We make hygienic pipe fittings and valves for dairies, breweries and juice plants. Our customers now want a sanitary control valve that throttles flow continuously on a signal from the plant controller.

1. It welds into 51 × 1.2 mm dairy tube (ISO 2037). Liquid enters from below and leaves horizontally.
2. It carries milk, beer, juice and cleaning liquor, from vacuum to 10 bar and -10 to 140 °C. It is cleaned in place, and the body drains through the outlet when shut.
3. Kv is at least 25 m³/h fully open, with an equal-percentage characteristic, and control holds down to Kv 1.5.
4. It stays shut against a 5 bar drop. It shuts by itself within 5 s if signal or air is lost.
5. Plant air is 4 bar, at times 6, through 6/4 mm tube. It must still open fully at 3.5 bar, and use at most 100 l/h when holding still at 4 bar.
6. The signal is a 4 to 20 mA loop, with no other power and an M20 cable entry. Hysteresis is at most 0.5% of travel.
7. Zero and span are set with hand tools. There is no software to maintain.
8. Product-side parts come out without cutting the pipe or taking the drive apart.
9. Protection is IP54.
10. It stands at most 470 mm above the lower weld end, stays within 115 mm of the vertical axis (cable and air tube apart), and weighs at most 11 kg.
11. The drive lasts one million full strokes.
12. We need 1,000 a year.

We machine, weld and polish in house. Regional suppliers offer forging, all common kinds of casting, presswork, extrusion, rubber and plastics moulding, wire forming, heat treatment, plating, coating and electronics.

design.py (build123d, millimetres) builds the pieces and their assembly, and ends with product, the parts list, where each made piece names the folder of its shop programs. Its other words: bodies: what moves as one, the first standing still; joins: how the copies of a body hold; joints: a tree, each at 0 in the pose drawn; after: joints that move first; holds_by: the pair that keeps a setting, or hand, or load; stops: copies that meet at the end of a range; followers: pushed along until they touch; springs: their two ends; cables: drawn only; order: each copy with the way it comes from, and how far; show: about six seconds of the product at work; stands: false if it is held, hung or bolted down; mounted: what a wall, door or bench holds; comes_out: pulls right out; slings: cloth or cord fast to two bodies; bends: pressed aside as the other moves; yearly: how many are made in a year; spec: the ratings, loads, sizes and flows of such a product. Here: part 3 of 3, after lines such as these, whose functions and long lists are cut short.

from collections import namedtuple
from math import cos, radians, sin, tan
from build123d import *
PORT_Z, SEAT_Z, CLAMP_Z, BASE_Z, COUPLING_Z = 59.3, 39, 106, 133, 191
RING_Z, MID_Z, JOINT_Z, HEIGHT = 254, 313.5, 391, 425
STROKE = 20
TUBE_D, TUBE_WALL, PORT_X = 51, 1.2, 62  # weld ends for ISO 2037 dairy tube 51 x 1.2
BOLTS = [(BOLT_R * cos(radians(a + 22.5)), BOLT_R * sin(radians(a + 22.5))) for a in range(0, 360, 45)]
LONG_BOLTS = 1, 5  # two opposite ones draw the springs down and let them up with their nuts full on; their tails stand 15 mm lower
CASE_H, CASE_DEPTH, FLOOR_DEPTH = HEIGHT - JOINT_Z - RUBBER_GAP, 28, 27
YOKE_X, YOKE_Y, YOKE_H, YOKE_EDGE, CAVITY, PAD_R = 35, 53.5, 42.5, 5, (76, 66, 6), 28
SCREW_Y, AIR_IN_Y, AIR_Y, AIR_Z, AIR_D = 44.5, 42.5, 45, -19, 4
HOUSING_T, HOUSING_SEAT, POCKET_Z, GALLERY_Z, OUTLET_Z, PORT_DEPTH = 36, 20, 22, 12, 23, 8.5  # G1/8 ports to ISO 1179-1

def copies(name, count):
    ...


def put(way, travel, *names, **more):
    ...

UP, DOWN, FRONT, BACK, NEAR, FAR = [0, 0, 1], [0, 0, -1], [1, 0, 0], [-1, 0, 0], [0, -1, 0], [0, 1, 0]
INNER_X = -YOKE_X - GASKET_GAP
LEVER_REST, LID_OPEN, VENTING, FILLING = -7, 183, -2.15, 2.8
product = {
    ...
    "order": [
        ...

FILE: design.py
        {"group": "actuator", "steps": [
            {"put": ["Yoke-1"]}, {"put": ["Rod bush-2"], "path": [[0, 0, -15], [50, 0, 0]]}, {"put": ["Guide sleeve-1"], "path": [[0, 0, 55], [60, 0, 0]]},
            put(DOWN, 20, "Rod bush-1"), put(DOWN, 10, "Wiper-1"), put(UP, 45, "Rod seal-1", *copies("Case pin", 2)),
            put(FRONT, 60, "@bracket"), put(UP, 220, "@piston"), put(FRONT, 40, "Bracket screw-1"),
            put(UP, 45, *copies("Inner spring", 6)), put(UP, 60, *copies("Outer spring", 6)), put(UP, 40, "Case-1"),
            put(UP, 45, *copies("Long bolt", 2)), put(DOWN, 25, *[f"Flange nut-{k + 1}" for k in LONG_BOLTS]),  # these draw the springs down
            put(UP, 35, *copies("Flange bolt", 6)), put(DOWN, 15, *[f"Flange nut-{k + 1}" for k in range(len(BOLTS)) if k not in LONG_BOLTS]), put(FAR, 10, "Breather-1"),
            put(BACK, 60, "Face gasket-1"), put(BACK, 120, "@positioner"), put(BACK, 70, *copies("Housing screw", 2)), put(FRONT, 30, "Feedback spring-1"),
            put(NEAR, 40, "Switch gasket-1"), put(NEAR, 40, "Switch plate-1"), put(NEAR, 25, *copies("Plate screw", 2)),
            put(FRONT, 60, "Cover gasket-1"), put(FRONT, 60, "@cover"), put(FRONT, 25, *copies("Cover screw", 2))]},
        {"put": ["@actuator"]},
        put(DOWN, 90, "@bonnet"),
        {"put": ["Striking nut-1"], "path": [[0, 0, -70], [0, -80, 0]]},
        put(NEAR, 60, "Adjuster-1"),
        {"put": ["Coupling shell-1"], "path": [[6, 0, 0], [0, -70, 0]]},
        {"put": ["Coupling shell-2"], "path": [[-6, 0, 0], [0, -70, 0]]},
        put(FRONT, 65, *copies("Coupling bolt", 2)), put(BACK, 45, *copies("Coupling nut", 2)), put(NEAR, 60, "Lock nut-1"),  # tightened last, once the adjuster is set

        put(DOWN, 20, "Lip seal-1"), put(DOWN, 20, "Seal plate-1"), put(DOWN, 90, "Plug-1"), put(DOWN, 110, "Seal ring-1"), put(DOWN, 115, "@body"),
        put(FRONT, 60, "Clamp half-1"), put(BACK, 60, "Clamp half-2"), put(FRONT, 35, "Clamp screw-1"), put(BACK, 35, "Clamp screw-2"),
        put(NEAR, 60, "Guard half-1"), put(NEAR, 20, "Guard screw-1", "Guard screw-2"),  # once the seat load is set
        put(FAR, 60, "Guard half-2"), put(FAR, 20, "Guard screw-3", "Guard screw-4"),
    ],
    "show": [
        {"move": {"beam": FILLING}, "seconds": 0.3},
        {"move": {"lift": STROKE, "beam": 0}, "seconds": 2},
        {"move": {"beam": VENTING}, "seconds": 0.3},
        {"move": {"lift": STROKE / 2, "beam": 0}, "seconds": 1.4},
        {"move": {"beam": VENTING}, "seconds": 0.6},
        {"move": {"lift": 0, "beam": 0}, "seconds": 1.4},
    ],
    "stands": False,
    "mounted": ["Body-1"],
    "spec": {
        "size": [None, None, HEIGHT],
        "ip": 54,
        "mates": [["Positioner housing-1", "G1/8"], ["Positioner housing-1", "M20x1.5"]],
        "loads": [{"in": "Body-1", "bar": 10}, {"in": "Yoke-1", "bar": 6}],
        "work": [{"drive": "lift", "by": "fluid", "out": "lift", "travel": STROKE}],
        "flows": [
            {"of": "water", "bar": 5, "in": [20, 0, 2], "out": [PORT_X - 2, 0, PORT_Z], "open": {"lift": STROKE}, "shut": {"lift": 0}, "bore": 5},
            {"of": "air", "bar": 6, "in": [INNER_X - GALLERY_Z, YOKE_Y - 10, MID_Z + AIR_Z], "out": [0, -AIR_Y, JOINT_Z - FLOOR_DEPTH - 4],
             "open": {"beam": FILLING}, "shut": {"beam": 0}}],
    },
}
